I visited a contract filler whose development labs run pilot batches of prefilled glass syringes. Today people hold each one up to a lamp. They want an enclosed, floor-standing robotic workstation that inspects and sorts them. Other sites will follow, so plan for 20 a year.

**The syringe is fixed:** 1 ml long to ISO 11040-4, barrel 8.15 mm across and 54 mm long under its finger flange. Its needle shield is on, 27 mm long and up to 8 mm across. It hangs tip down while it is inspected.

**Work:** Check each barrel from two sides for particles, cracks and scratches. Before that, the filling must be tilted and swirled, differently for each drug. A load is at least 25 syringes, prepared outside the cell, and at least 5 rejects are kept apart. Two syringes a minute is enough.

**Other uses:** They will hang their own test heads on the robot, so it needs a rated payload of 3.5 kg on an ISO 9409-1-31.5-4-M5 tool face.

**Cleanliness:** Dust reads as a fault. They want H14-filtered air at 0.35 m/s or more over every syringe. The work surface is wet-wiped daily, from all four sides. Spills must not reach the electrics.

**Room:** The floor bay is 2 x 2 m with aisles all round, and only the operator's screen may hang over an aisle. The ceiling is at 2.6 m. It is an upper floor, so 900 kg at most, rolled into place. Supply is 230 V single phase, 16 A, with 2,600 W as the ceiling, and dry air at 6 bar.

**Safety:** Nobody may reach the robot while it moves. Staff work at the front and the right, and need a stop at both. Doors must open by hand in a power cut.

**Upkeep:** Their technicians will repair everything themselves, robot included. They refuse anything that has to go back to its maker.

**Cost:** 100,000 euros to make.

We have our usual machine shop, sheet-metal shop, welding bay and assembly hall. Outside we use foundries, forges, moulders, extruders, gear cutters, printing bureaus, platers, painters and board assemblers.

---

**One hand that can tilt a syringe**

Two syringes a minute needs only one hand. A four-axis arm would carry a syringe plumb from rack to optics, but it can't tilt the filling. A gantry with a three-axis wrist could, but its rails would run above the syringes, in the clean air. I choose a six-axis arm in the middle of the deck, with stations round it.

The links are 290 and 310 mm, so the wrist centre reaches 600. The farthest pocket lies 380 to the left and 423 in front of axis 1. The hand reaches 120 ahead of the wrist, so the wrist stands 486 out and 82 below the shoulder: √(486² + 82²) = 493. The nearest row, one for rejects, brings it to about 202 as the syringe is lifted, and the elbow's tightest fold gives 194.

Syringes stand in two lift-out acetal nests of 16, plus a reject nest of 6. The pockets are 8.4 mm for the 8.15 barrel, with a 1 mm chamfer to lead it in. The open jaws reach 23 to each side. At 32 mm pitch, a neighbour's 13.8 mm flange leaves 2 mm of air. The gripper dips below flange level for about 85 behind the syringe, so the rows are 96 apart. The tool axis slopes at 50°, and cranked fingers keep the syringe plumb.

The gripper is bought, and grips with 20 N a jaw at 2 bar, which the air set's regulator takes from the 6 supplied. The jaws are acetal, since they touch glass.

**Two views in a crowded corner**

Each view has a telecentric lens, so a small error in distance doesn't change the image's scale, and a red backlight with engraved stripes. From syringe to camera plug is 95 + 250 + 62 = 407 mm. The syringe hangs 477 behind the middle of the cell. A second camera at 90° to the first would end at 884, outside the 820 face, or on the other side stand between the syringe and the arm. At 140° it ends at 738.

**Joints that technicians can open**

A bought arm would be quicker, but the customer won't send one back for repair. I build the joints from frameless motors and strain-wave reducers of catalogue size, with some seats and keyways ordered to our drawing. Cost settles the layout: axes 1 to 4 share one motor, rotor shaft, end cap, brake and encoder board. The reducer changes, and with it the steel housing's flange, the cable tube's length and the output seal: size 32 at 100:1 for axes 1 and 2, size 25 at 50:1 for 3 and 4.

The motor gives 1.27 N m, so axis 2 has 1.27 × 100 × 0.75 = 95 N m. The payload alone takes 3.5 × 9.81 × 0.67 = 23 N m at full stretch, with its centre at the flange. With the links I estimate 86, still to be tested. That leaves little for acceleration, so full load at full speed is for short moves only. Gripper and syringe weigh about 0.3 kg.

Each link on axes 1 to 4 is held by six screws. On the large joints, M8 at 25 kN each gives 6 × 25,000 × 0.12 × 0.031 = 558 N m of friction, against a 280 N m peak. A bare 13 mm head over a 9 mm hole would press on the cast aluminium with 25,000/69 = 360 MPa and crush it. A hardened 19 mm washer brings that to 114 MPa.

The harness and two air lines run through the hollow joints of axes 1 to 4, where they can't sweep over the nests. Only the air lines come out, on top of the forearm, and loop to the gripper. Inside, the bundle lies loose between its grips, so turning a joint from mid-range to either end twists it by about 360° a metre at most.

The wrist motors don't fit in the wrist. Each is 42 mm square and 59 long with brake and encoder, and the fork's slot is 44. They sit in the forearm and drive by belts. The price is that pitching also turns the tool flange, unless the controller compensates.

At 20 a year, the base, shoulder, upper arm, elbow and forearm are sand cast in A356. Milling them from billet would turn most of the metal into chips, and die-casting tools would never pay. Casting asks for draft, 1.5° on base and upper arm, walls of about 5.5 to 9 mm, and milling only at mating faces and screw seats. The shoulder and elbow covers are printed in PA12, without tooling. Fork and wrist body are milled from 7075, because nearly every face carries a bearing, screw or reducer.

**A light cell on a firm deck**

The frame is 60 mm aluminium profile, sawn, drilled and screwed, 1,640 mm square. A welded frame would need machining after welding. No slot faces outward, so the outer faces wipe clean but for the 7 mm key holes.

The deck is 20 mm aluminium plate: 1.518² × 0.02 × 2,700 = 124 kg. Steel would weigh 362 kg and take the cell from about 700 kg to 938, over the floor's limit. Its four beams also bear on two trestles, each a steel tube on three profile legs over a bottom rail. I estimate 0.12 mrad of tilt at the arm's peak torque, or 0.07 mm at 600 mm, to be tested.

The cell's outer panels are 1.5 mm stainless sheet, laser-cut and mostly folded. The eight upper doors hold 5 mm polycarbonate. Glass would add about 4 kg a door and could shatter over the syringes.

Every cable hole in use through the deck has a collar 15 mm high, a spare one is plugged from below, and foam and rubber close the deck's edge and corners. Cables run in trays below and rise in a conduit at each post.

The H14 filter lies flat under a low fan hood, so the roof unit adds only 240 mm. Through its open face, 1,250 m³/h gives 0.347/(0.53 × 1.49) = 0.44 m/s. The air leaves by the gaps round the doors.

The screen hangs from a boom that passes over the doors and swings aside for loading.

**Building and opening it**

The posts and bottom rails come first, then cabinet units, deck, arm, stations and optics. Trays, the wired back plate, top frame, doors, roof and pendant follow. Joint cartridges are built on the bench. For service, the covers give access to the screws of shoulder, upper arm and elbow. The wrist draws out on its service loops to be unplugged, which opens the way to the forearm's. The back plate comes out through a right-hand cabinet door.

**Check against the brief**

- Load and rejects: met, 32 and 6.
- Pace: to be tested.
- Two-sided inspection: to be tested. The lens can't see more than its 31 mm front glass, so each barrel needs two heights. The jaws hide 10 mm of barrel, from 1 to 11 mm below the flange. So an acetal rest with one pocket stands beside the optics. It leaves 54 + 27 - 47 = 34 mm free under the flange, and the hand takes the syringe again 12 mm lower for more pictures. The jaws then cover 13 to 23 mm, which the first pictures show. The fingers' feet then hang 26 mm below the flange, but a nest leaves only 54 + 27 - 57 = 24 mm, so the syringe must be set down and gripped higher again before it goes back. Both changes of grip cost time.
- Tilting and swirling: the axes allow it; each drug's recipe is to be tested.
- Payload: to be tested. At rest, axis 5's 11 N m holds 3.5 kg to a little under 250 mm beyond the flange, since it also bears the wrist's own weight, and axis 6's 4.8 N m holds it 140 mm off centre. The small output bearing of axis 6's reducer may allow less. With the load's centre at 250 mm, axis 2 would need 86 + 3.5 × 9.81 × 0.25 = 95 N m at full stretch, all it has. The links' weight, that bearing's moment and the tool flange's single M4 screw must be worked out before release; if axis 2 falls short, it needs a stronger motor, and if the bearing or the screw does, axis 6 needs a reducer with a larger output. The tool face is to the standard.
- Clean air: missed in part. Eight pockets of the left nest and all the reject pockets lie outside the filter's open face. For the others, the 0.44 m/s is a mean at the filter, and the speed at the syringes is to be tested. The open face must become about 900 x 1,050 mm, between roof beams set farther apart and a cross-beam at each end, with sheet from there to the rails, to cover them all; the same fan then gives 0.347/(0.90 × 1.05) = 0.37 m/s, so it may have to be stronger.
- Wiping: met for access, with two doors on each side. The optics' stands and the inner faces of posts, top rails and roof beams have open slots that need a brush. Spills: to be tested with water.
- Floor bay: met, 1,749 x 1,701 mm over air set and handles, without the screen.
- Height: met, 2,360 mm.
- Mass: about 700 kg estimated, to be weighed. The four castors carry 250 kg each.
- Power: the 16 A supply is met. With the arm's drives at their full 7.4 A, the cell would take 7.4 + 0.6 + 2.2 + 1.2 = 11.4 A. At 230 V that is 2,622 W, 22 W over the ceiling. So the controller is set to cap the drives at 7 A, which makes 11 × 230 = 2,530 W, to be tested, and costs some acceleration. If a stronger fan takes more than the 70 W left, the cap must be lower.
- Guarding: to be tested, with the stopping time. Locks hold the glazed doors until 1 s after the drives' contactors open. The arm has no hard stops and relies on the controller's safe axis limits. Their safety rating must be shown before release, and the locks' delay made longer if the arm needs more than 1 s to stop.
- Stops: met, one on a door at the front, one at the right, and one on the pendant.
- Power cut: met, a hex key through the door rails frees lock and latch.
- Repair: met for access. The reducers with our ordered features must be kept as spares, and so must motor housings, since the stators are glued into them.
- Cost: not costed; one cell's parts and hours must first be added up against the 100,000 euros. Shared joint parts, sand castings, sawn profile and folded sheet serve it.

One more weak spot is the pendant's corner fixing, which must be tested with a person pulling on the grab rail. If it gave way, the screen could fall on someone. With one M6 screw in each top rail, 148 mm behind the cell's face, a pull over the front aisle would hang almost wholly on a single screw. So the column's plate reaches 300 mm along both rails, with a second screw in each at 280 mm. If the plate were stiff, the hardest-loaded screw would bear 148 × 280/(148² + 280²) = 0.41 of that pull's load. But beyond the first screw its arm is 80 x 12 mm, and 1 kN bends it by 1,000 × 132³/(3 × 210,000 × 11,520) = 0.32 mm, far more than an M6 stretches. So the first screw still bears most of the pull, and the second is a reserve if it gives. This stays open until the pull at the boom's full reach is worked out against the first screw and its thread; if they are too weak, the plate's arms must be made thicker.

**Open points**

The model that follows still lacks the wider filter.

- Release waits for it. Roof beams, cross-beams, sheet, hood and fan have to be worked out together.
- Release also waits for the payload's sums, the safety rating of the arm's axis limits, and the sums on the pendant's corner fixing.

design.py (build123d, millimetres) builds the pieces and their assembly, and ends with product, the parts list, where each made piece names the folder of its shop programs. Part 1 of 7:

FILE: design.py
"""Robot-aided syringe inspection cell: a glazed profile frame, a six-axis arm, two cameras and a swivelling pendant."""
import functools
import math
from collections import defaultdict
from contextlib import contextmanager
from typing import NamedTuple

from build123d import *


UP = (Align.CENTER, Align.CENTER, Align.MIN)
DOWN = (Align.CENTER, Align.CENTER, Align.MAX)
QUARTERS = (0, 90, 180, 270)

# ---------------------------------------------------------------- standard parts
PITCH = {2: 0.4, 2.5: 0.45, 3: 0.5, 4: 0.7, 5: 0.8, 6: 1, 8: 1.25, 10: 1.5, 12: 1.75, 16: 2}
FINE = 1.5  # pitch of cable glands, sockets and panel buttons
TAP_DRILL = {2: 1.6, 2.5: 2.05, 3: 2.5, 4: 3.3, 5: 4.2, 6: 5, 8: 6.8, 10: 8.5, 12: 10.2, 16: 14}
CLEARANCE = {2: 2.4, 2.5: 2.9, 3: 3.4, 4: 4.5, 5: 5.5, 6: 6.6, 8: 9, 10: 11, 12: 13.5}
CAP_HEAD = {2: (3.8, 1.5), 2.5: (4.5, 2), 3: (5.5, 2.5), 4: (7, 3), 5: (8.5, 4), 6: (10, 5), 8: (13, 6), 12: (18, 10)}  # ISO 4762: head, key
BUTTON_HEAD = {3: (5.7, 1.65, 2), 4: (7.6, 2.2, 2.5), 5: (9.5, 2.75, 3), 6: (10.5, 3.3, 4), 8: (14, 4.4, 5)}  # ISO 7380: head, height, key
SUNK_HEAD = 2.24  # ISO 10642: head over thread
TIGHT, SNUG, PLAY = 0.02, 0.01, 0.04  # off a bore that grips; onto a journal that is gripped; of a pilot
RACE = 0.006  # the light press on the rings of thin bearings
CLINCH_HOLE = 5.4  # self-clinching nut M4
TOOTHED, LUG = (5.3, 10, 0.8), (5.3, 12, 1)  # washer and ring terminal of an M5 earth stud: bore, outside, thickness
MOTOR_TOOTHED, MOTOR_LUG = (3.2, 6, 0.8), (3.2, 6, 1)  # the same of a motor's M3 earth screw

# ---------------------------------------------------------------- frame
HALF = 820  # half the square footprint
POST = 60
LINE = HALF - POST / 2  # centre line of posts and rails
SPAN = 2 * (HALF - POST)
Z_BOTTOM, Z_WAIST, Z_TOP = 100, 760, 1800
WAIST_H = 40
RAIL_Z = (Z_BOTTOM + POST / 2, Z_WAIST + WAIST_H / 2, Z_TOP - POST / 2)
PROFILE_WALL, PROFILE_WEB = 3, 9
SLOT_MOUTH, SLOT_WIDTH, SLOT_DEPTH, SLOT_LIP = 8.2, 16, 8, 3  # the usual 8 mm T-slot
KEY_HOLE = 7  # lets the key through to a rail's end screw
PLATE_T, FOOT_PLATE = 12, 230
FOOT_AT, CASTOR_AT, CASTOR_HOLES, WHEEL_D = 725, 640, 58, 70
FOOT_PLATE_SCREWS = (620, 720)  # along each rail
JOIN_PLATE, JOIN_PITCH, BEAM_END_SCREWS = (110, 140), 70, (25, 60)
HALF_BEAM = HALF - POST - POST / 2
HALF_BEAM_AT = POST / 2 + HALF_BEAM / 2
SHEET = 1.5
FLOOR_HALF, FLOOR_SCREWS = HALF - 20, (-700, -250, 250, 700)
Z_FLOOR = Z_BOTTOM + POST + SHEET
DECK_T, DECK_HALF = 20, HALF - POST - 1
Z_DECK = Z_WAIST + DECK_T
DECK_BEAMS, DECK_SCREWS = (-560, -130, 130, 560), range(-700, 701, 200)  # enough screws for deck and beams to bend as one
DECK_BEAM = 2 * (LINE + 12)
CORNER_WAY, CORNER_NOTCH = 745, 26  # cables run down beside the posts
COLLAR_H, DECK_SEAL = 15, (1.5, 10)  # every way through the deck has a raised collar, and its edge a strip
CONDUIT_D, CONDUIT_BORE, CONDUIT_Z = 20, 18, (Z_DECK + 5, Z_TOP - POST - 37)  # from each corner seal to under the top rails
HOLDER_H, HOLDER_LIP, HOLDER_FOOT, STOP_LEAD = 16, 4, 6, (756, 736)  # at a conduit's top; where a door's lead passes the seal beside it
LEAD_D, LEAD_IN_SLOT, LEAD_LANE = 4, 5.9, 4.5  # leads lie in the top frame's slots, so deep and so far beside the screws
RAIL_COVER = (146, 520)  # the strip that shuts such a slot: from the rail's middle, and its length
SLEEVE, SLEEVE_OVER = 3, 0.8  # wall of a grommet in its hole
BEARER, BEARER_WALL, BEARER_IN = (1180, 40, 100), 4, 40  # steel tubes under the deck beams' ends, so far behind the cell's face
LEG_X, LEG_PLATE, LEG_PITCH = (DECK_BEAMS[0], 0, DECK_BEAMS[-1]), (90, 40, 6), 66
LEG_L, MULLION_L = Z_WAIST - POST - BEARER[2] - Z_FLOOR - LEG_PLATE[2], Z_WAIST - Z_FLOOR - 2 * LEG_PLATE[2]

# ---------------------------------------------------------------- doors
HINGE_GAP, DOOR_GAP = 5, 3
DOOR_W = SPAN / 2 - HINGE_GAP - DOOR_GAP
DOOR_H = Z_TOP - POST - Z_WAIST - WAIST_H - 2 * DOOR_GAP
DOOR_Z = (Z_TOP - POST + Z_WAIST + WAIST_H) / 2
STILE, STILE_T, GROOVE, PANE_T = 32, 20, 8, 5
PANE_PLAY, GROOVE_PLAY = 1.4, 0.4  # for saw cuts and warmth, and for the sheet's thickness
PANE = (DOOR_W - 2 * (STILE - GROOVE) - PANE_PLAY, DOOR_H - 2 * (STILE - GROOVE) - PANE_PLAY)
DOOR_HINGES, CABINET_HINGES = (-385, 0, 385), (-217, 217)
HINGE_L, HINGE_D, HINGE_OUT, HINGE_EAR, HINGE_PITCH = 96, 10, 6, 36, 24
DOOR_SWING = 110
HANDLE_AT, HANDLE_PITCH = 705, 100  # from the post
STOP_AT, STOP_Z, STOP_HOLE = 70, 978, 22.3  # the standard 22 mm panel cut-out
STOP_BOW, STOP_BOW_DROPS = 45, (140, 80)  # its lead's slack for the door's swing: so far aside, and between these depths under the button
SWITCH, SWITCH_HOLES = (140, 30, 40), (30, 110)  # a guard lock, and its screws from the handle stile's middle
LATCH, LATCH_HOLES, LATCH_LEAD = (90, 30, 40), (30, 66), 44  # a shorter one on the waist rail stops and holds the door's lower corner; its lead from the cell's face
UNLOCK_AT, UNLOCK_KEY, UNLOCK_HOLE = 48, 4, 6  # a hex key through the door's rail releases either of them without power
ACTUATOR_Z, ACTUATOR_T, ACTUATOR_HOLES, TONGUE = DOOR_H / 2 + DOOR_GAP - SWITCH[2] / 2, 4, (-12, -26), (3, 14, 22)
CABINET_H, CABINET_DEEP = Z_WAIST - Z_BOTTOM - POST - 2 * DOOR_GAP, 17
CABINET_Z = (Z_WAIST + Z_BOTTOM + POST) / 2
PULL_FACE, PULL_AT = (60, 122), 695
LOCK_AT, LOCK_D, CAM, CAM_IN, CAM_SQUARE = (0, -30), 14, (51, 16, 3), 36, 7  # a latch's cam turns into the slot of the upright behind the doors
STOP_STRIP = (30, 420, BEARER_IN - BEARER[1] / 2 - CABINET_DEEP)
ISOLATOR, ISOLATOR_AT, ISOLATOR_PITCH, ISOLATOR_PLATE = (60, 60, 55), (-300, -220), 48, 4  # in the left panel, 680 above the floor
AIR_SET_AT, AIR_SET_WAYS, AIR_PITCH = (40, -150), [(-100, 0), (0, 70)], 70  # outside on that panel; from there, its tube's and its lead's way in
VENT = (440, 125)  # off the rear panel's middle, square
PANEL_STUD = (200, 0)  # earth stud of a rear panel

# ---------------------------------------------------------------- roof
ROOF_HALF, ROOF_H, EDGE, FIN = 340, 240, 30, 22
ROOF_WALL = ROOF_H - EDGE
ROOF_BEAM_AT = 300
UPRIGHT_AT = (ROOF_HALF - EDGE / 2, HALF - EDGE / 2)
LID_SIDE_SCREWS, LID_END_SCREWS = (-270, 270), (-200, 200)
LID_SLOT, LID_SLOT_PITCH, LID_SLOTS = (205, 6), (220, 12), (2, 36)  # too narrow for a finger
PANEL_SCREW_IN, PANEL_SCREW_Z = 13, (22, ROOF_WALL - 22)
ROOF_CABLE, ROOF_STUD, INFILL_STUD = (200, -25), (-120, -25), (620, 720)
INFILL_CORNER, INFILL_NEXT, INFILL_END, INFILL_SIDE = 672, 540, 400, 224
FILTER, HOOD_Z, HOOD_H, HOOD_LUGS = (570, 1530, 66), 70, 140, 1100
GASKET = (10, 6)  # width and free height; the hood's pillars squeeze it by a third
GAUGE_D, GAUGE_HOLE, GAUGE_PCD = 128, 114, 121
FIXTURE_AT, FIXTURE_PITCH = 250, 300  # lamps and ioniser under the roof beams
CORNER_PLATE, COLUMN_ARM = 165, (300, 80)  # the pendant's plate has such an arm over each top rail
TOWER_POLE, TOWER_BASE, TOWER_D, TIER, TIER_RING, TOWER_CAP = 290, 66, 52, 33, 12, 34

# ---------------------------------------------------------------- pendant
BOOM_L, BOOM_W, BOOM_H, BOOM_WALL, BOOM_OVER = 905, 80, 60, 5, 42
BOOM_HEADING, PENDANT_HEADING = -46, 34
BOOM_RANGE, PENDANT_RANGE = (-80, 10), (-90, 90)
COLUMN_D, COLUMN_H, COLUMN_BORE, COLUMN_PCD = 74, 168, 20, 52
SPIGOT_D, BUSH_D, BUSH_FLANGE, BUSH_T = 40, 44, 52, 2
SPIGOT_H = BOOM_H + 2 * BUSH_T + 0.1
CAP_PCD, STOP_PIN, STOP_PIN_L, STOP_PIN_R = 30, 8, 24, 30.5
FELT = (BUSH_FLANGE + 2, COLUMN_D - 2, 3)  # friction washer, squeezed to 2.1 under a column's cap
COLUMN_WINDOW, COLUMN_WINDOW_Z = (14, 26), 40  # high on the spigot, where its moment is small
BOOM_SLOT, BOOM_STRIP_PITCH = (680, 22), 710
CASE, CASE_T = (570, 490, 150), 2
BEZEL, SCREEN, BEZEL_UP, BEZEL_CUT = (536, 366), (462, 290), 34, (500, 330)
BEZEL_SCREWS = (518, 300)
PENDANT_STOP_Z = -197
BACK_SCREW_Z, BACK_SCREW_X, BACK_SCREW_IN = 170, (25, 70), 13
COUPLING = (160, 104, 4)
GRAB_W, GRAB_D, GRAB_R, GRAB_LEG, GRAB_SLOPE, GRAB_IN = 510, 16, 32, 52, 30, 40
GRAB_PITCH, GRAB_DROP, GRAB_WALL, GRIP_L = 32, 22, 2, 440
USB_AT = -195

# ---------------------------------------------------------------- arm
ARM_PLATE, ARM_PLATE_T, ARM_PLATE_HOLES = 300, 25, 264
FOOT, FOOT_T, FOOT_HOLES, FOOT_DOWEL = 236, 18, 200, 108
SHOULDER_Z, UPPER_ARM, FOREARM, SIDE_STEP, FLANGE_X = 375, 290, 310, 20, 70
POSE = {"axis 1": 68, "axis 2": 53, "axis 3": 97, "axis 4": 0, "axis 5": -10, "axis 6": 0}
# The arm's own ranges; in the cell, the controller's zones keep it off stations, stands and doors.
LIMITS = {"axis 1": (-180, 180), "axis 2": (-127.5, 127.5), "axis 3": (-142.5, 142.5), "axis 4": (-270, 270), "axis 5": (-122.5, 132.5), "axis 6": (-270, 270)}


class Drive(NamedTuple):
    """A strain-wave joint. Its z = 0 is the output face, and the motor lies toward -z."""
    size: int
    ratio: int
    flange: float  # outside of bearing, circular spline and motor flange
    pcd: float
    screw: int
    screw_l: int
    output: float
    out_pcd: float
    out_screw: int
    out_screw_l: int
    wall: float  # of the driven link's hub, as it is cast
    bearing: float  # depth of the crossed-roller bearing
    depth: float  # to the motor's flange
    hub: float  # seal land of the driven link
    mouth: float  # seal seat in the carrying link
    spigot: float  # of the motor's flange, which centres the circular spline
    washer: tuple  # hardened, under each of the driven link's screws: bore, outside, thickness
    dowel: tuple  # two of them key the driven link: diameter, length, depth in the output ring
    harness: float  # across the bundle that passes the joint


LARGE = Drive(32, 100, 138, 125, 6, 55, 80, 62, 8, 30, 18, 21, 44, 120, 140, 90, (8.4, 19, 3), (8, 20, 11), 16)  # axes 1 and 2
SMALL = Drive(25, 50, 107, 96, 5, 45, 62, 47, 6, 25, 16, 17, 33, 90, 110, 72, (6.4, 14, 2), (6, 16, 9), 13)  # axes 3 and 4
LIP, SEAM, PILOT, SEAL_H, BULKHEAD, CABLE_HOLE = 9, 1, 2.5, 8, 12, 24
DOWEL_PLAY = 0.05  # in a hub, which its dowels only clock: the screws' friction carries the torque
SPOT_FACE, HARNESS_GRIP = 2, 8  # depth of a washer's seat in a hub, and length of the rubber grip in its cable hole
MOTOR_D, MOTOR_FLANGE, MOTOR_PCD, MOTOR_SPIGOT, END_CAP_SPIGOT = 84, 8, 76, 3, 2.5
STATOR_D, STACK, ROTOR_D = 68, 26, 43
END_TURNS, WINDING_GAP = (47, 62, 5), 2  # the winding at each end of the stack: bore, outside, height; air between it and any steel
B6806, FRONT_BEARING, BEARING_LIP = (30, 42, 7), 3, 38
RETAINER, RETAINER_PCD, RING_PROUD = (39, 60, 2.5), 51, 0.1  # it clamps the front bearing's outer ring, which stands proud of its seat
SNAP_RING = (29, 33.6, 1.5)  # before that bearing's inner ring
STATOR_AT = FRONT_BEARING + B6806[2] + RETAINER[2] + WINDING_GAP + END_TURNS[2]
REAR_BEARING = STATOR_AT + STACK + END_TURNS[2] + WINDING_GAP
MOTOR_L = REAR_BEARING + END_CAP_SPIGOT
JOURNAL, HUB_SEAT, ROTOR_SEAT, SHAFT_BORE, SHAFT_NOSE, SHAFT_TAIL = 30, 28, 33.5, 22, 14, MOTOR_L + 28
WAVE_WASHER, WAVE_ROOM = (35, 41.5, 0.3), 1  # behind the rear bearing
END_CAP_T, BRAKE_T, SPACER_H, BOARD_T, BOARD_PCD, BOARD_BORE = 8, 14, 8, 1.6, 70, 23
CAM_HUB, BRAKE_HUB = (4, 11), (-MOTOR_L - 9, -MOTOR_L - 19)  # each from its shoulder on the shaft to its circlip
CIRCLIP, CIRCLIP_GROOVE = (26.6, 33, 1.5), 1.6  # DIN 471, 28 x 1.5
KEY, KEY_L, KEY_FLOOR = 3, 6, 12.2  # the hubs are ordered with this keyway, which the hollow shaft bears
MAGNET_RING, SENSOR_R = (44, 5), 24  # the sensors lie outside the ring's rim, in 85 mT radial and 48 mT tangential
TUBE_D, TUBE_BORE, TUBE_PAST = 20, 17, SHAFT_TAIL + 5  # the harness fills 47% of it on axis 1
TUBE_LEAD_IN, TUBE_STOP = (18, 3), 2  # the cone that opens the seal's lip; the shoulder in the output ring that it is pressed against
EDGE_BUSH, EDGE_ROUND = (16.6, 27, 5), 2.5  # behind the tube's end: throat, flange, height over the encoder board
SHAFT_SEAL, TUBE_SEAL = (JOURNAL, 40, 4), (TUBE_D, 26, 4)
O_RING, O_RING_OUT, O_RING_GROOVE = 1.5, 5, (2.1, 1.15)  # cord, its bore over the spigot, the groove's width and depth
MOTOR_SOCKET, SOCKET_AT, SOCKET_EAR, PLUG_END = (16, 11, 9), (3, -9.5), 2, 19  # from its screw
MOTOR_EARTH, EARTH_CORE = (12, -33), 1.3  # the earth screw in the brake's steel body, which is screwed to the housing; across its wire
J1_Z, J2_Y, J3_Y, J4_X = 170, 102, 94, 100  # output faces

BASE_R, BASE_WALL = 97, 9
BOX_W, BOX_H, BOX_X, BOX_WINDOW, BOX_SCREWS = 152, 100, -135, (116, 60), (132, 76)  # connector box
BOX_Z, BOX_WALL = 54, 16
PORTS = {"power": (34, 0, 40, None), "signal": (-12, 14, 16, FINE), "release": (-42, 14, 16, FINE),
         "air A": (-3, -17, 8, 1), "air B": (-19, -17, 8, 1), "battery": (-43, -15, 20, FINE)}  # across, up, diameter, pitch of its thread
POWER_FLANGE, POWER_SCREWS, POWER_PINS = (55, 4), 43, (2, 6.5)  # an M40 socket's square flange and its holes; diameter and pitch of its pins
POWER_INSERT, POWER_MOUTH, POWER_THREAD, POWER_PLUG = 10, 28, 16, (46, 62)  # from the plate: the pins' floor, the shell's rim, the start of its thread; the plug's nut across, and its end
BASE_COIL_R, CLIP_SCREW_R, CLIP_W, CLIP_T = 68, 52, 13, 1.6  # the harness's turn round the first motor, and the clip at its start

# A bent link's control sections: a point on the inside of the bend, one on the outside, half the width, fullness (1 is round).
SHOULDER_ROWS = [((97, 180), (-97, 180), 97, 1), ((97, 240), (-96, 300), 97, 1), ((97, 275), (-108, 410), 95, 1.1),
                 ((97, 290), (-78, 480), 92, 1.25), ((102, 290), (30, 460), 85, 1.05), ((111, 290), (111, 460), 85, 1)]
ELBOW_ROWS = [((63, 64), (-63, 64), 63, 1), ((63, 61), (-80, 30), 64, 1.05), ((65, 60), (-140, -45), 72, 1.35),
              ((72, 62), (-65, -88), 72, 1.35), ((88, 63), (44, -63), 64, 1.05), ((109, 63), (109, -63), 63, 1)]
SHOULDER_WALL, ELBOW_WALL, COVER_WALL = 9, 7, 3.5
SHOULDER_SEAM = Plane((0, -25, 390), x_dir=(1, 0, 0), z_dir=(0, -1, 1))
SHOULDER_SCREWS = [(-60, 44), (60, 44), (-62, -50), (62, -50)]
ELBOW_SEAM = Plane((-20, -20, 0), x_dir=(0, 0, 1), z_dir=(-1, -math.sqrt(3), 0))
ELBOW_SCREWS = [(-50, 22), (50, 22), (-44, -38), (44, -38)]
COVER_BOSS, COVER_SEAT = 18, 7

ARM_R, ARM_TIP_R, ARM_SEAM, ARM_WALL, BARREL_D = 85, 72, 97, 8, 126
CROWN = [(0, 0), (0.8, 10), (3, 20), (8, 30), (16, 38), (28, 43.5), (42, 46.3), (54, 47)]  # the cover's inset at each height
ARM_COVER_WALL, ARM_COVER_X, ARM_COVER_IN, ARM_COVER_SEAT = 5, (10, 120, 220), 12, 17
LAMP_Z = 60

# The forearm's sections: x, then the corners of an eight-sided figure (y and z at the side, y and z on top) and how far its sides bulge.
FOREARM_ROWS = [(110, 58.2, 24.1, 24.1, 58.2, 4.8), (140, 56.8, 23, 24.6, 55.6, 4.3), (170, 54.6, 21, 25.4, 50.8, 3.2), (200, 52.5, 19, 26.3, 45.6, 2), (230, 51, 17.5, 27, 42, 1.2)]
FOREARM_WALL, WRIST_X = 5.5, FOREARM_ROWS[-1][0]
WRIST_SCREWS, WRIST_DOWEL_Z = (18, 70), 33
OUTLET_X, OUTLET_Z = 196, 51
FORK_R, FORK_W, FORK_SLOT, FORK_WEB, FORK_REAR_H = 45, 104, 44, 18, 86
FORK_L = FOREARM - WRIST_X
FACET = ((-FORK_L, 17), (-18, 42))  # where each bevel leaves the cheek's side, in x and z
POCKET_D, WRIST_CAP_D, WRIST_CAP_T, WRIST_CAP_PCD = 65, 84, 3, 75
PITCH_SEAT, PITCH_BORE, PITCH_PCD, TRUNNION_PCD = 27, 50, 57, 30
PITCH_UNIT, PITCH_OUTPUT, PITCH_ROLLERS = (9, 32.5), 38, 10  # the reducer reaches into the wrist body; its output ring and the depth of its bearing
PITCH_COVER_T, PITCH_COVER_BOSS, PITCH_SEAL, PITCH_SEAL_LIP = 2.5, 19.5, (10, 16, 4), 0.7  # its input cover, with a lip behind the shaft seal
PITCH_O_RING, PITCH_GROOVE = (46, 1), (1.4, 0.75)  # under that cover: bore and cord, the groove's width and depth
B6810, B6810_Y, B696 = (50, 65, 7), 24, (6, 15, 5)
MR126, PILOT_BEARING_Y, CAP_BEARING_Y, SHIM = (6, 12, 4), 17, 45.5, (6.1, 7.8, 0.5)  # each driven pulley runs between two bearings
PITCH_CENTRES, TOOL_CENTRES = 109.5, 156  # of the belts, 291 and 384 long
MITRE_MODULE, MITRE_TEETH, MITRE_BORE, MITRE_HUB, MITRE_Z, MITRE_SCREW_Z, MITRE_ROOM = 0.6, 20, 5, 10, (4.5, 12), 9.5, 14  # along z from the cones' apex
BELT_Y, BELT_WAY, PULLEY_D, PULLEY_TEETH = 40.5, (13, 36, 54), 22.9, 24  # HTD 3M
SPINDLE_D, COLLAR_D, FLAT_DEEP, BELT_TAKE_UP = 6, 8, 0.5, 1.5
FLANGE_PILOT, FLANGE_PIN_PCD, PIN_PRESSED = 9, 14.4, 5  # behind the tool flange; depth of the wrist's dowels in reducer and trunnion
SERVO_Y, BRACKET_T, BRACKET_W, BRACKET_FOOT, BRACKET_SCREWS = 30, 3, 44, 26, (16, 26)
SERVO_W, SERVO_L, SERVO_PCD, SERVO_BOSS, SERVO_WALL, SERVO_ENDS = 42, 29.5, 48, (22, 2), 5.5, (15, -54)  # housing and shaft of the two wrist motors
SERVO_STATOR, SERVO_ROTOR = (22, 38, 22), (COLLAR_D + 0.05, 21, 14)  # bore, outside, length over windings and magnets
SHIELD_T, SHIELD_SPIGOT, TAIL_D, TAIL_PCD, SERVO_BRAKE_T, SERVO_ENCODER_T = 5, 1.5, 39, 33, 14, 10.5
SERVO_SOCKET, SERVO_LEADS, SERVO_EARTH = (14.5, -17), (4, -24), (-14.8, -17)  # on the housing's side
SIDE_PLUG_X, SIDE_POCKET, TOP_PLUG = -58, (17, 11, 2), (-42, 29)
CHEEK_FACET, CHEEK_SLOPE = (-43, 33), 5  # a cheek falls away behind its cap: from this x, and so far
SCREW_CHANNEL, SCREW_SEAT = 9, 8  # the wrist's screws lie in open channels, so far before its rear face
HEAD_R, HEAD_W, NOSE_D, NOSE_X = 30, 42, 38, (30, 60)
GEARBOX_FLANGE, GEARBOX_PCD, GEARBOX_TAIL, GEARBOX_OUTPUT = (40, 4), 46, 10, 28
TOOL_D, TOOL_T, TOOL_PCD, TOOL_PILOT = 40, 9, 31.5, 20  # ISO 9409-1-31.5-4-M5
ADAPTER_D, ADAPTER_T, GRIPPER, GRIPPER_SCREW_Z, SLIDE_H, SLIDE_L, STROKE = 44, 14, (19, 52, 33), 12.5, 6, 12, 8
PISTON_COVER, END_PLATE, GUIDE_SCREWS, SENSOR_HOLDER = (11, 6.5), (6, 0.6), (8, 20), (9, 9, 14)  # on the gripper's outside
PINION_D, RACK = 6, (3, 22)
TOOL_SLOPE = POSE["axis 2"] + POSE["axis 3"] + POSE["axis 5"] - 90
FINGER_W, FINGER_Y, FINGER_T, FINGER_L, FINGER_UP = 11, 7, 7, 34, 5
FINGER_SCREWS, JAW_SCREWS, JAW_H, JAW_L, JAW_TONGUE = (5.6, -4), (4, 10), 10, 18, 3.5
FINGER_DOWEL_PITCH, JAW_GAP = 6, 2  # the gap is stroke in hand, so that the air presses the jaws on the barrel
OPENING = STROKE - JAW_GAP / 2
SYRINGE_D, SYRINGE_L, SHIELD_L = 8.15, 54, 27  # ISO 11040-4, 1 ml long, and its needle shield
GRIP_UNDER = 1  # the jaws take the barrel so far under its flange

# ---------------------------------------------------------------- deck
OPTIC_Z, VIEWS, WORKING_DISTANCE, LIGHT_DISTANCE = 968, (0, 140), 95, 60
LENS_D, LENS_L, CAMERA, CAMERA_L, CLAMP_AT, CLAMP_OFF, CLAMP_T, CLAMP_FOOT = 30, 250, 29, 42, 298, 32, 20, 10
STAND, STAND_H, STAND_PITCH = 40, 240, 52
REST_AT, REST, REST_DEEP = (-50, 430), (40, 180), 47  # its diameter and height; the pocket leaves 34 free under a syringe's flange, for a second grip
LIGHT, LIGHT_POCKET, LIGHT_SCREWS, DIFFUSER_T, STRIPES = (52, 72, 16), (40, 64, 11), (46, 44), 3, (19, 3, 36)
LED_BOARD, LED_SCREWS = (38, 60), 30
STATION, STATION_AT, STATION_PILLAR, STATION_TOP = (630, 250), (-128, -355), 195, 20
STATION_WINDOWS = [(150, 296), (-250, 100)]  # middle and width, along the front
WINDOW_Z, WINDOW_H, WINDOW_PANE = 138, 88, (616, 106)
STATION_POSTS, STATION_WAY, STATION_LAMP_Y = (590, 210), (-120, 50), -70
# The gripper comes square to a row. Its open jaws reach 23 to each side, and it lies lower than the flanges for 85 behind the syringe.
NEST, REJECT_NEST, NEST_PITCH, NEST_ROWS = 8, 3, 32, 96  # pockets in each of two rows
NEST_POCKET, NEST_DEEP, NEST_DRAIN = 8.4, 57, 3  # a syringe stands on its shield's tip, guided over 30 of its barrel
NEST_W, NEST_T, NEST_LEDGE, NEST_SUNK, NEST_GRIP = 120, 60, 14, 12, (24, 64)  # a nest lifts out by the bar between its two windows
NEST_PIN, NEST_PIN_PITCH, NEST_PLAY = (6, 10), 135, 1
NEST_X, NEST_Y = (-140, 140), -20  # the nearest row lies outside the elbow's tightest fold
REJECT, REJECT_AT, REJECT_PILLAR, REJECT_POSTS = (160, 340), (370, -90), 190, (120, 300)
REJECT_NEST_Y, READER_Y, READER_PITCH, READER = 95, -30, 90, (80, 120, 92)
TARGET_AT, TARGET_HEADING, PEDESTAL, PEDESTAL_PILLAR, STAGE, TARGET = (442, 219), 40, (150, 110), 90, (80, 50), (160, 144, 16, 12)
PEDESTAL_POSTS, STAGE_SCREWS, TARGET_SCREWS = (120, 70), 66, 40
SCREEN_AT, DARK_PANEL, DARK_PANEL_SCREWS = (-470, 330), (206, 515, 50), 140
ARM_WAY, ARM_WAY_D, WAY_D = (-250, 0), 70, 30
ARM_ENTRY = {"power": (-4, -18, 14), "signal": (-16, 6, 8), "air A": (18, 3, 4), "air B": (14, 17, 4)}  # in the plug of that way: x, y, diameter
DECK_WAYS = [(650, 473), (-215, 700), (60, 400), (320, 440)]  # for the cameras and lights
SPARE_WAY, PLUG_SUNK = (185, 440), 10  # it is stopped from below

# ---------------------------------------------------------------- cabinet
CONTROLLER, CONTROLLER_Y, CONTROLLER_PITCH = (365, 445, 270), -400, 400
COMPUTER, COMPUTER_PITCH = (300, 240, 130), 340
BACK_PLATE = (620, Z_WAIST - POST - Z_FLOOR, 3)  # between the floor and the last deck beam, just behind a right-hand door
BACK_PLATE_X, BACK_PLATE_Y, BACK_PLATE_FOOT = DECK_BEAMS[-1], 430, (-260, 0, 260)
RAIL_ROWS, DUCT_ROWS, PANEL_PITCH = (-10, 150), (-90, 70, 230), 480
DUCT, RISER, RISER_PITCH = (PANEL_PITCH + 80, 40, 50), (360, 60, 60), 300  # the upright duct joins the others' front ends
VALVES_AT = (-100, -165)
EARTH_STUD, FLOOR_STUD, DECK_STUD = (-200, -135), (720, 300), (260, 250)
MAINS_INLET = (-690, 315)  # in the cabinet floor, under the isolator
CABLE_TRAY, TRAY_DROP, TRAY_END = (100, 35), 50, 660  # width and height; its floor under the deck beams; the ends of those that run along x
TRAY_ROWS, SPINE_X = (-690, 65, 690), DECK_BEAMS[2]  # three run along x, and two under a beam join them
BEAM_HANGERS = [*TRAY_ROWS, *(s * (BACK_PLATE_Y + y) for y in BACK_PLATE_FOOT[:2] for s in (-1, 1))]


# ================================================================ features
class Drilling(NamedTuple):
    """One line of a piece's hole table."""
    at: Vector
    along: Vector
    d: float
    depth: float
    kind: str = "drill"  # drill, ream, flat, tap or sunk
    size: float = 0  # the thread, or the countersink's rim
    thread: float = 0  # length of thread
    pitch: float = 0


_drillings, _tables = [], {}


def piece(make):
    """Builds a piece once, and keeps the table of its holes."""
    @functools.cache
    @functools.wraps(make)
    def built(*sizes):
        _drillings.clear()
        part = make(*sizes)
        _tables[id(part)] = list(_drillings)
        return part
    return built


def hole_table(part):
    return _tables[id(part)]


def circle_of(pcd, count, start=0):
    return [(pcd / 2 * math.cos(a), pcd / 2 * math.sin(a)) for a in (math.radians(start + 360 * k / count) for k in range(count))]


def corners(dx, dy, x=0, y=0):
    return [(x + i * dx / 2, y + j * dy / 2) for i in (-1, 1) for j in (-1, 1)]


def along_x(xs, y=0):
    return [(x, y) for x in xs]


def along_y(ys, x=0):
    return [(x, y) for y in ys]


def both(*values):
    return [s * v for v in values for s in (-1, 1)]


def side(axis, at):
    """The face that looks along "+X", "-Z" and so on, at that coordinate. Its own x is the piece's x, or y on the X faces."""
    normal = Vector(*(float(axis[1] == name) for name in "XYZ"))
    return Plane(normal * at, x_dir=(0, 1, 0) if axis[1] == "X" else (1, 0, 0), z_dir=normal * (1 if axis[0] == "+" else -1))


def _cut(face, spots, outline, pointed=False, **line):
    """Sinks a revolved outline (radius, depth) into a face at each spot; a blind hole ends in the drill's point."""
    tip = outline[-1][1] + pointed * outline[-1][0] / math.tan(math.radians(59))
    section = Face(Wire.make_polygon([(0, 0, 0), *((r, 0, -depth) for r, depth in outline), (0, 0, -tip)]))
    tool = Solid.revolve(section, 360, Axis.Z)
    add([tool.moved(face.location * Pos(*spot)) for spot in spots], mode=Mode.SUBTRACT)
    _drillings.extend(Drilling(face.from_local_coords((*spot, 0)), -face.z_dir, **line) for spot in spots)


def drill(face, spots, d, depth, kind="drill"):
    _cut(face, spots, [(d / 2, 0), (d / 2, depth)], kind == "ream", d=d, depth=depth, kind=kind)


def tap(face, spots, m, length, through=False, fine=None):
    """A tapped hole; a blind one is drilled three pitches deeper than its thread."""
    d, pitch = (m - fine, fine) if fine else (TAP_DRILL[m], PITCH[m])
    depth = length if through else length + 3 * pitch
    core = [] if through else [(d / 2, length), (d / 2, depth)]
    _cut(face, spots, [(m / 2, 0), (m / 2, length), *core], not through, d=d, depth=depth, kind="tap through" if through else "tap", size=m, thread=length, pitch=pitch)


def countersink(face, spots, m, depth):
    rim, d = SUNK_HEAD * m, CLEARANCE[m]
    _cut(face, spots, [(rim / 2, 0), (d / 2, (rim - d) / 2), (d / 2, depth)], d=d, depth=depth, kind="sunk", size=rim)


def counterbore(face, spots, m, depth, sunk):
    drill(face, spots, math.ceil(CAP_HEAD[m][0] + 0.5), sunk, "flat")
    drill(face.offset(-sunk), spots, CLEARANCE[m], depth - sunk)


def half_section(*points):
    """A turned outline, given as (diameter, z), to revolve about Z."""
    return Face(Wire.make_polygon([(d / 2, 0, z) for d, z in points]))


def rounded(face, width, height, radius, at=(0, 0)):
    with BuildSketch(face, mode=Mode.PRIVATE) as sketch:
        with Locations(at):
            RectangleRounded(width, height, radius)
    return sketch.sketch


def disc(face, d, *spots):
    with BuildSketch(face, mode=Mode.PRIVATE) as sketch:
        with Locations(*(spots or [(0, 0)])):
            Circle(d / 2)
    return sketch.sketch


class Tray(NamedTuple):
    """A folded sheet: outside sizes of its base, thickness (also the bend radius), and the flange that rises at "+X", "-Y" and so on."""
    length: float
    width: float
    t: float
    flanges: dict

    def flat_part(self):
        """The base between its bends: x0, y0, x1, y1."""
        back = lambda edge: 2 * self.t * (edge in self.flanges)
        return -self.length / 2 + back("-X"), -self.width / 2 + back("-Y"), self.length / 2 - back("+X"), self.width / 2 - back("+Y")

    def roots(self):
        """For each flange: the middle of the line where its bend starts, the way out, its length and its height."""
        x0, y0, x1, y1 = self.flat_part()
        x, y = (x0 + x1) / 2, (y0 + y1) / 2
        lines = {"-X": ((x0, y), (-1, 0), y1 - y0), "+X": ((x1, y), (1, 0), y1 - y0), "-Y": ((x, y0), (0, -1), x1 - x0), "+Y": ((x, y1), (0, 1), x1 - x0)}
        return [(Vector(*lines[edge][0]), Vector(*lines[edge][1]), lines[edge][2], height) for edge, height in self.flanges.items()]


def all_round(height):
    return dict.fromkeys(("-X", "+X", "-Y", "+Y"), height)


def folded(tray):
    # Two flanges leave a slit between them at a corner, which isn't welded shut
    t = tray.t
    x0, y0, x1, y1 = tray.flat_part()
    with BuildPart(mode=Mode.PRIVATE) as sheet:
        with Locations(((x0 + x1) / 2, (y0 + y1) / 2)):
            Box(x1 - x0, y1 - y0, t, align=UP)
        for root, out, length, height in tray.roots():
            with BuildSketch(Plane(root, x_dir=out, z_dir=out.cross(Vector(0, 0, 1)))):
                with BuildLine():
                    RadiusArc((0, 0), (2 * t, 2 * t), -2 * t)
                    Polyline((2 * t, 2 * t), (2 * t, height), (t, height), (t, 2 * t))
                    RadiusArc((t, 2 * t), (0, t), t)
                    Line((0, t), (0, 0))
                make_face()
            extrude(amount=length / 2, both=True)
    return sheet.part


# ================================================================ standard parts
def key_socket(z, across, depth):
    with BuildSketch(Plane.XY.offset(z), mode=Mode.PRIVATE) as sketch:
        RegularPolygon(across / 2, 6, major_radius=False)
    extrude(sketch.sketch, amount=-depth, mode=Mode.SUBTRACT)


@piece
def make_cap_screw(m, length):
    head, key = CAP_HEAD[m]
    with BuildPart() as screw:
        revolve(half_section((0, -length), (m, -length), (m, 0), (head, 0), (head, 0.9 * m), (head - 0.2 * m, m), (0, m)))
        key_socket(m, key, 0.55 * m)
    return screw.part


@piece
def make_button_screw(m, length):
    head, high, key = BUTTON_HEAD[m]
    with BuildPart() as screw:
        revolve(half_section((0, -length), (m, -length), (m, 0), (head, 0), (head, 0.15 * high), (0.9 * head, 0.4 * high), (1.3 * key, high), (0, high)))
        key_socket(high, key, 0.6 * high)
    return screw.part


@piece
def make_sunk_screw(m, length):
    head = SUNK_HEAD * m
    with BuildPart() as screw:
        revolve(half_section((0, -length), (m, -length), (m, (m - head) / 2), (head, 0), (0, 0)))
        key_socket(0, 0.62 * m, 0.4 * m)
    return screw.part


@piece
def make_set_screw(m, length):
    with BuildPart() as screw:
        revolve(half_section((0, -length), (0.75 * m, -length), (m, 0.125 * m - length), (m, 0), (0, 0)))
        key_socket(0, m / 2, 0.4 * length)
    return screw.part


@piece
def make_nut(m, across, high):
    with BuildPart() as nut:
        with BuildSketch():
            RegularPolygon(across / 2, 6, major_radius=False)
            Circle(m / 2, mode=Mode.SUBTRACT)
        extrude(amount=high)
    return nut.part


@piece
def make_clinch_nut():
    with BuildPart() as nut:
        revolve(half_section((4, -0.9), (CLINCH_HOLE, -0.9), (CLINCH_HOLE, 0), (7.9, 0), (7.9, 2), (4, 2)))
    return nut.part


@piece
def make_dowel(d, length):
    with BuildPart() as pin:
        Cylinder(d / 2, length, align=UP)
        chamfer(pin.edges().filter_by(GeomType.CIRCLE), 0.1 * d)
    return pin.part


@piece
def make_ring(inside, outside, height):
    """A spacer, a sleeve, or one ring of a bearing."""
    with BuildPart() as ring:
        revolve(half_section((inside, 0), (outside, 0), (outside, height), (inside, height)))
    return ring.part


def make_inner_ring(bearing):
    bore, outside, width = bearing
    return make_ring(bore, bore + 0.32 * (outside - bore), width)


def make_outer_ring(bearing):
    bore, outside, width = bearing
    return make_ring(bore + 0.32 * (outside - bore) + 0.2, outside, width)


def ball_row(bearing, play=0):
    bore, outside, width = bearing
    inner, outer, half = bore + 0.2 * (outside - bore), bore + 0.7 * (outside - bore) + 2 * play, 0.2 * width + play
    return half_section((inner, width / 2 - half), (outer, width / 2 - half), (outer, width / 2 + half), (inner, width / 2 + half))


@piece
def make_ball_ring(bearing):
    """The inner ring of a bearing that carries thrust, with its row of balls as a rib."""
    with BuildPart() as ring:
        add(make_inner_ring(bearing))
        revolve(ball_row(bearing))
    return ring.part


@piece
def make_race_ring(bearing):
    with BuildPart() as ring:
        add(make_outer_ring(bearing))
        revolve(ball_row(bearing, 0.1), mode=Mode.SUBTRACT)
    return ring.part


@piece
def make_gland(m, bore):
    """A cable gland or bulkhead plug, its thread toward -z."""
    with BuildPart() as gland:
        with BuildSketch():
            RegularPolygon(0.62 * m, 6, major_radius=False)
        extrude(amount=4)
        revolve(half_section((0, -8), (m, -8), (m, 4), (1.15 * m, 4), (1.15 * m, m), (0.9 * m, 1.2 * m), (0, 1.2 * m)))
        Cylinder(bore / 2, 80, mode=Mode.SUBTRACT)
    return gland.part


@piece
def make_socket(m):
    """A round socket: the plug goes into its shell, and the wires come to its back."""
    with BuildPart() as socket:
        with BuildSketch():
            RegularPolygon(0.62 * m, 6, major_radius=False)
        extrude(amount=4)
        revolve(half_section((0, -8), (m, -8), (m, 4), (1.15 * m, 4), (1.15 * m, m), (0.9 * m, 1.2 * m), (0.6 * m, 1.2 * m), (0.6 * m, m / 2), (0, m / 2)))
    return socket.part


@piece
def make_grommet(hole, t, bore):
    with BuildPart() as grommet:
        revolve(half_section((bore, -t - 1.5), (hole + 1.2, -t - 1.5), (hole + 1.2, -t), (hole, -t), (hole, 0), (hole + 6, 0), (hole + 4, 2), (bore, 2)))
    return grommet.part


# ================================================================ profiles: each lies along its own x
def t_slots(half, count):
    with BuildSketch(mode=Mode.PRIVATE) as slots:
        with PolarLocations(half, count, 0, 90 * count):
            Rectangle(2 * SLOT_LIP + 1, SLOT_MOUTH)
        with PolarLocations(half - (SLOT_DEPTH + SLOT_LIP) / 2, count, 0, 90 * count):
            RectangleRounded(SLOT_DEPTH - SLOT_LIP, SLOT_WIDTH, 0.5)
    return slots.sketch


@functools.cache
def frame_section(turn=0):
    """Two closed faces and two slotted ones, toward +x and +y before it is turned."""
    with BuildSketch(mode=Mode.PRIVATE) as voids:
        Rectangle(POST - 2 * PROFILE_WALL, POST - 2 * PROFILE_WALL)
        Rectangle(POST, PROFILE_WEB, mode=Mode.SUBTRACT)
        Rectangle(PROFILE_WEB, POST, mode=Mode.SUBTRACT)
        with PolarLocations(POST / 2, 2, 0, 180):
            Rectangle(2 * SLOT_DEPTH + 5, SLOT_WIDTH + 5, mode=Mode.SUBTRACT)
        fillet(voids.vertices(), 2)
    with BuildSketch(mode=Mode.PRIVATE) as section:
        RectangleRounded(POST, POST, 3)
        add([voids.sketch, t_slots(POST / 2, 2)], mode=Mode.SUBTRACT)
        Circle(TAP_DRILL[8] / 2, mode=Mode.SUBTRACT)
    return section.sketch.rotate(Axis.Z, turn)


@functools.cache
def closed_section(width, height, wall, webs, core):
    with BuildSketch(mode=Mode.PRIVATE) as section:
        RectangleRounded(width, height, wall)
        void = ((width - webs[0]) / 2 - wall, (height - webs[1]) / 2 - wall)
        with GridLocations(void[0] + webs[0], void[1] + webs[1], 2, 2):
            RectangleRounded(*void, 2, mode=Mode.SUBTRACT)
        Circle(TAP_DRILL[core] / 2, mode=Mode.SUBTRACT)
    return section.sketch


def waist_section():
    return closed_section(POST, WAIST_H, PROFILE_WALL, (PROFILE_WEB, 8), 8)


def edge_section():
    return closed_section(EDGE, EDGE, 2, (9, 6), 6)


@functools.cache
def upright_section():
    """The roof's edge profile with two fins that carry the panels."""
    with BuildSketch(mode=Mode.PRIVATE) as section:
        add(edge_section())
        back = SHEET + 2 - EDGE / 2
        with Locations(Location((EDGE / 2 + FIN / 2 - 1, back)), Location((back, EDGE / 2 + FIN / 2 - 1), 90)):
            RectangleRounded(FIN + 2, 4, 0.5)
    return section.sketch


@functools.cache
def door_section():
    with BuildSketch(mode=Mode.PRIVATE) as section:
        RectangleRounded(STILE, STILE_T, 1.5)
        with Locations((STILE / 2, 0)):
            RectangleRounded(2 * GROOVE, PANE_T + GROOVE_PLAY, 0.5, mode=Mode.SUBTRACT)
        with GridLocations(16, 13, 2, 2):
            RectangleRounded(7, 3.4, 1, mode=Mode.SUBTRACT)
        Circle(TAP_DRILL[6] / 2, mode=Mode.SUBTRACT)
    return section.sketch


@functools.cache
def stand_section():
    with BuildSketch(mode=Mode.PRIVATE) as section:
        RectangleRounded(STAND, STAND, 3)
        add(t_slots(STAND / 2, 4), mode=Mode.SUBTRACT)
        with GridLocations(STAND - 12, STAND - 12, 2, 2):
            RectangleRounded(8, 8, 2, mode=Mode.SUBTRACT)
        Circle(TAP_DRILL[8] / 2, mode=Mode.SUBTRACT)
    return section.sketch


def bar(section, length):
    extrude(Plane.YZ * section, amount=length / 2, both=True)


def tap_ends(length, m):
    for end in (side("+X", length / 2), side("-X", -length / 2)):
        tap(end, [(0, 0)], m, 3 * m if m < 8 else 2.75 * m)


TOP, UNDER, OUTSIDE = side("+Z", POST / 2), side("-Z", -POST / 2), side("-Y", -POST / 2)
POST_L = Z_TOP - Z_BOTTOM
POST_Z = (Z_TOP + Z_BOTTOM) / 2
HINGE_Z = [DOOR_Z + z for z in DOOR_HINGES] + [CABINET_Z + z for z in CABINET_HINGES]
HOLDER_Z = CONDUIT_Z[1] + HOLDER_LIP - HOLDER_H / 2


@piece
def make_post():
    with BuildPart() as post:
        bar(frame_section(), POST_L)
        tap_ends(POST_L, 8)
        for outside, inside in ((OUTSIDE, side("+Y", POST / 2)), (UNDER, TOP)):
            drill(outside, along_x(z - POST_Z for z in RAIL_Z), KEY_HOLE, POST - SLOT_DEPTH)
            tap(inside.offset(-SLOT_DEPTH), along_x(z + dz - POST_Z for z in HINGE_Z for dz in both(HINGE_PITCH / 2)), 4, 10)
        tap(side("+Y", POST / 2 - SLOT_DEPTH), [(HOLDER_Z - POST_Z, 0)], 4, 10)
    return post.part


LEG_SCREWS = [x + dx for x in LEG_X for dx in both(LEG_PITCH / 2)]


@piece
def make_bottom_rail():
    with BuildPart() as rail:
        bar(frame_section(), SPAN)
        tap_ends(SPAN, 8)
        tap(UNDER, along_x(both(*FOOT_PLATE_SCREWS, JOIN_PITCH / 2)), 6, 16)
        tap(TOP.offset(-SLOT_DEPTH), along_x([*FLOOR_SCREWS, *LEG_SCREWS]), 6, 13)
    return rail.part


FLOOR_BEAM_SCREWS = [CONTROLLER_Y + y for y in both(CONTROLLER_PITCH / 2)]
BACK_PLATE_SCREWS = along_y((BACK_PLATE_Y + y for y in BACK_PLATE_FOOT), BACK_PLATE_X)


@piece
def make_floor_beam():
    with BuildPart() as beam:
        bar(frame_section(), SPAN)
        tap(UNDER, along_x(both(*(SPAN / 2 - x for x in BEAM_END_SCREWS), JOIN_PITCH / 2)), 6, 16)
        tap(TOP.offset(-SLOT_DEPTH), along_x(FLOOR_BEAM_SCREWS), 6, 13)
    return beam.part


@piece
def make_half_beam():
    with BuildPart() as beam:
        bar(frame_section(), HALF_BEAM)
        tap(UNDER, along_x(both(*(HALF_BEAM / 2 - x for x in BEAM_END_SCREWS))), 6, 16)
        tap(TOP.offset(-SLOT_DEPTH), along_x(both(COMPUTER_PITCH / 2)), 6, 13)
    return beam.part


SWITCH_SCREWS, LATCH_SCREWS, LATCH_LEADS = (both(*(DOOR_GAP + STILE / 2 + x for x in spots)) for spots in (SWITCH_HOLES, LATCH_HOLES, [UNLOCK_AT]))


@piece
def make_waist_rail():
    top, under = side("+Z", WAIST_H / 2), side("-Z", -WAIST_H / 2)
    with BuildPart() as rail:
        bar(waist_section(), SPAN)
        tap_ends(SPAN, 8)
        tap(under, along_x([*DECK_BEAMS, *both(LEG_PITCH / 2)]), 6, 15)
        tap(top, along_x(LATCH_SCREWS), 4, 12)
        drill(top, along_x(LATCH_LEADS, LATCH_LEAD - POST / 2), LEAD_D + 2, WAIST_H)
    return rail.part


@piece
def make_deck_beam():
    with BuildPart() as beam:
        bar(frame_section(-90), DECK_BEAM)
        drill(UNDER, along_x(both(LINE)), 11, SLOT_LIP)
        drill(TOP, along_x(both(LINE)), CLEARANCE[6], POST - SLOT_DEPTH)
        tap(TOP, along_x(DECK_SCREWS), 6, 17)
        tap(UNDER.offset(-SLOT_DEPTH), along_x(both(HALF - BEARER_IN) + BEAM_HANGERS), 6, 15)
    return beam.part


@piece
def make_deck_bearer():
    """Each screw goes in through a key hole in the opposite wall."""
    length, width, height = BEARER
    top, under = side("+Z", height / 2), side("-Z", -height / 2)
    with BuildPart() as bearer:
        with BuildSketch(Plane.YZ):
            RectangleRounded(width, height, BEARER_WALL)
            Rectangle(width - 2 * BEARER_WALL, height - 2 * BEARER_WALL, mode=Mode.SUBTRACT)
        extrude(amount=length / 2, both=True)
        for wall, opposite, spots, m in ((top, under, along_x(DECK_BEAMS[1:3]), 6), (under, top, along_x(LEG_X), 8)):
            drill(wall, spots, CLEARANCE[m], BEARER_WALL)
            drill(opposite, spots, 2 * m, BEARER_WALL)
    return bearer.part


@piece
def make_leg(length):
    with BuildPart() as leg:
        bar(stand_section(), length)
        tap_ends(length, 8)
    return leg.part


LEG_SPOTS = along_x(both(LEG_PITCH / 2), POST / 2 - BEARER_IN)

@piece
def make_leg_plate():
    with BuildPart() as plate:
        extrude(rounded(Plane.XY, *LEG_PLATE[:2], 3), amount=LEG_PLATE[2])
        drill(Plane.XY.offset(LEG_PLATE[2]), LEG_SPOTS, CLEARANCE[6], LEG_PLATE[2])
        countersink(side("-Z", 0), [(0, 0)], 8, LEG_PLATE[2])
    return plate.part


@piece
def make_top_rail(carries_roof):
    with BuildPart() as rail:
        bar(frame_section(-90), SPAN)
        tap_ends(SPAN, 8)
        tap(UNDER.offset(-SLOT_DEPTH), along_x(SWITCH_SCREWS), 4, 10)
        tap(TOP, along_x(both(INFILL_CORNER, INFILL_NEXT, INFILL_END if carries_roof else INFILL_SIDE)), 6, 15)
        if carries_roof:
            drill(OUTSIDE, along_x(both(ROOF_BEAM_AT)), KEY_HOLE, POST - SLOT_DEPTH)
            drill(side("+Y", POST / 2), along_x((ROOF_BEAM_AT + x for x in both(LEAD_LANE)), POST / 2 - LEAD_IN_SLOT), LEAD_D + 1, (POST - SLOT_WIDTH) / 2 + 1)
            for d, depth in ((11, SLOT_DEPTH + 4), (CLEARANCE[6], POST)):
                drill(UNDER, along_x(both(UPRIGHT_AT[0]), UPRIGHT_AT[1] - LINE), d, depth)
    return rail.part


@piece
def make_roof_beam():
    with BuildPart() as beam:
        bar(frame_section(-90), SPAN)
        tap_ends(SPAN, 8)
        tap(UNDER.offset(-SLOT_DEPTH), along_x(x + dx for x in both(FIXTURE_AT) for dx in both(FIXTURE_PITCH / 2)), 4, 10)
        tap(TOP, along_x(both(HOOD_LUGS / 2)), 6, 15)
    return beam.part


# ================================================================ feet, floor and deck
FOOT_PLATE_SPOTS = along_x(FOOT_PLATE_SCREWS, LINE) + along_y(FOOT_PLATE_SCREWS, LINE)
CASTOR_SPOTS = corners(CASTOR_HOLES, CASTOR_HOLES, CASTOR_AT, CASTOR_AT)
JOIN_SPOTS = along_x(both(JOIN_PITCH / 2), LINE) + along_y(SPAN / 2 - y for y in BEAM_END_SCREWS)
CENTRE_SPOTS = along_x(both(*(POST / 2 + x for x in BEAM_END_SCREWS))) + along_y(both(JOIN_PITCH / 2))
PLATE_FACE = Plane.XY.offset(PLATE_T)


@piece
def make_foot_plate():
    """Drawn face up, about the cell's middle; so are the other two plates under the frame."""
    with BuildPart() as plate:
        extrude(rounded(Plane.XY, FOOT_PLATE, FOOT_PLATE, 4, (HALF - FOOT_PLATE / 2,) * 2), amount=PLATE_T)
        countersink(PLATE_FACE, [(LINE, LINE)], 8, PLATE_T)
        countersink(PLATE_FACE, FOOT_PLATE_SPOTS, 6, PLATE_T)
        tap(PLATE_FACE, CASTOR_SPOTS, 6, PLATE_T, through=True)
        tap(PLATE_FACE, [(FOOT_AT, FOOT_AT)], 16, PLATE_T, through=True)
    return plate.part


@piece
def make_joining_plate():
    with BuildPart() as plate:
        extrude(rounded(Plane.XY, *JOIN_PLATE, 4, (0, HALF - JOIN_PLATE[1] / 2)), amount=PLATE_T)
        countersink(PLATE_FACE, JOIN_SPOTS, 6, PLATE_T)
    return plate.part


@piece
def make_centre_plate():
    with BuildPart() as plate:
        extrude(rounded(Plane.XY, 2 * JOIN_PLATE[0], JOIN_PLATE[0], 4), amount=PLATE_T)
        countersink(PLATE_FACE, CENTRE_SPOTS, 6, PLATE_T)
    return plate.part


CASTOR_H, CASTOR_TRAIL = Z_BOTTOM - PLATE_T, 14


@piece
def make_castor_fork():
    axle = Plane.XZ.shift_origin((CASTOR_TRAIL, 0, WHEEL_D / 2))
    with BuildPart() as fork:
        extrude(rounded(Plane.XY.offset(CASTOR_H), CASTOR_HOLES + 16, CASTOR_HOLES + 16, 6), amount=-3)
        extrude(disc(Plane.XY.offset(CASTOR_H), 62), amount=-14)
        with BuildSketch(Plane.XZ):
            Polygon((-22, CASTOR_H - 12), (CASTOR_TRAIL - 10, 26), (CASTOR_TRAIL + 10, 26), (24, CASTOR_H - 12), align=None)
        extrude(amount=20, both=True)
        with Locations((0, 0, CASTOR_H - 16)):
            Box(100, 34, 60, align=DOWN, mode=Mode.SUBTRACT)
        extrude(disc(axle, 10), amount=23, both=True)
        drill(Plane.XY.offset(CASTOR_H), corners(CASTOR_HOLES, CASTOR_HOLES), CLEARANCE[6], 3)
    return fork.part


@piece
def make_castor_wheel():
    with BuildPart() as wheel:
        revolve(half_section((10.1, -16), (WHEEL_D - 8, -16), (WHEEL_D, -12), (WHEEL_D, 12), (WHEEL_D - 8, 16), (10.1, 16)))
    return wheel.part


FOOT_STEM = (34, 124)


@piece
def make_levelling_foot():
    with BuildPart() as foot:
        revolve(half_section((0, 0), (62, 0), (62, 6), (30, 15), (16, 17), (16, FOOT_STEM[1]), (0, FOOT_STEM[1])))
        with BuildSketch(Plane.XY.offset(20)):
            RegularPolygon(12, 6, major_radius=False)
        extrude(amount=12)
    return foot.part


def round_the_cell(spots):
    return [tuple(Vector(*spot).rotate(Axis.Z, turn))[:2] for turn in QUARTERS for spot in spots]


FLOOR_SPOTS = round_the_cell(along_x(FLOOR_SCREWS, -LINE))
COMPUTER_SCREWS = [x + dx for x in both(HALF_BEAM_AT) for dx in both(COMPUTER_PITCH / 2)]


@piece
def make_cabinet_floor():
    top = Plane.XY.offset(SHEET)
    with BuildPart() as floor:
        with BuildSketch():
            Rectangle(2 * FLOOR_HALF, 2 * FLOOR_HALF)
            with GridLocations(2 * LINE, 2 * LINE, 2, 2):
                RectangleRounded(POST + 12, POST + 12, 3, mode=Mode.SUBTRACT)
        extrude(amount=SHEET)
        drill(top, FLOOR_SPOTS + along_y(FLOOR_BEAM_SCREWS) + along_x(COMPUTER_SCREWS) + BACK_PLATE_SCREWS, CLEARANCE[6], SHEET)
        drill(top, [(x, y) for x in LEG_SCREWS for y in both(LINE)] + along_y(both(LEG_PITCH / 2), LINE), CLEARANCE[6], SHEET)
        drill(top, [MAINS_INLET], 16.5, SHEET)
        drill(top, [FLOOR_STUD], CLEARANCE[5], SHEET)
    return floor.part


ARM_PLATE_SPOTS = corners(ARM_PLATE_HOLES, ARM_PLATE_HOLES)
BASE_DOWELS = along_y(both(FOOT_DOWEL), 40)
DOWEL_ZONES = {"Arm plate": (ARM_PLATE_T - 5, 0.08), "Base": (5, 0.05)}  # a height inside their holes, and the holes' tolerance of position


@piece
def make_arm_plate():
    top = Plane.XY.offset(ARM_PLATE_T)
    with BuildPart() as plate:
        extrude(rounded(Plane.XY, ARM_PLATE, ARM_PLATE, 10), amount=ARM_PLATE_T)
        countersink(top, ARM_PLATE_SPOTS, 10, ARM_PLATE_T)
        tap(top, corners(FOOT_HOLES, FOOT_HOLES), 12, ARM_PLATE_T, through=True)
        drill(top, BASE_DOWELS, 8 - TIGHT, 12, "ream")
    return plate.part


# Where the arm's links stand. Each frame is the one before it, moved along the link and turned by the axis.
ARM = Pos(0, 0, Z_DECK + ARM_PLATE_T)
AT_SHOULDER = ARM * Rot(0, 0, POSE["axis 1"])
AT_AXIS_2 = AT_SHOULDER * Pos(0, 0, SHOULDER_Z) * Rot(0, POSE["axis 2"] - 90, 0)
AT_UPPER_ARM = AT_AXIS_2 * Pos(0, J2_Y, 0) * Rot(-90, 0, 0)
AT_ELBOW = AT_AXIS_2 * Pos(UPPER_ARM, SIDE_STEP, 0) * Rot(0, POSE["axis 3"], 0)
AT_FOREARM = AT_ELBOW * Rot(POSE["axis 4"], 0, 0)
AT_FORK = AT_FOREARM * Pos(FOREARM, 0, 0)
AT_WRIST = AT_FORK * Rot(0, POSE["axis 5"], 0)
ALONG_TOOL = Plane((0, 0, 0), x_dir=(0, 0, 1), z_dir=(1, 0, 0)).location
AT_TOOL = AT_WRIST * Pos(FLANGE_X, 0, 0) * ALONG_TOOL * Rot(0, 0, POSE["axis 6"])
AT_GRIPPER = AT_TOOL * Pos(0, 0, ADAPTER_T)
AT_FINGERS = AT_GRIPPER * Pos(0, 0, GRIPPER[0] + SLIDE_H)
# The finger's bar lies level: its own x runs along the bar and its z points up.
BAR = Plane((FINGER_UP, 0, 4), x_dir=Vector(0, 0, 1).rotate(Axis.Y, TOOL_SLOPE), z_dir=Vector(1, 0, 0).rotate(Axis.Y, TOOL_SLOPE))
AT_JAWS = AT_FINGERS * BAR.location * Pos(FINGER_L, 0, 0)
AT_SYRINGE = AT_JAWS * Pos(JAW_L / 2, 0, JAW_H / 2 + GRIP_UNDER)

# Each view looks along its own -x at the syringe, with its backlight beyond.
AT_VIEWS = [Pos(AT_SYRINGE.position.X, AT_SYRINGE.position.Y, OPTIC_Z) * Rot(0, 0, view) for view in VIEWS]
CAMERA_STAND = Pos(CLAMP_AT, CLAMP_OFF + STAND / 2, 0) * Rot(0, 0, -90)
LIGHT_STAND = Pos(-LIGHT_DISTANCE - LIGHT[2] - STAND / 2, 0, 0)
AT_STANDS = [view * stand for view in AT_VIEWS for stand in (CAMERA_STAND, LIGHT_STAND)]
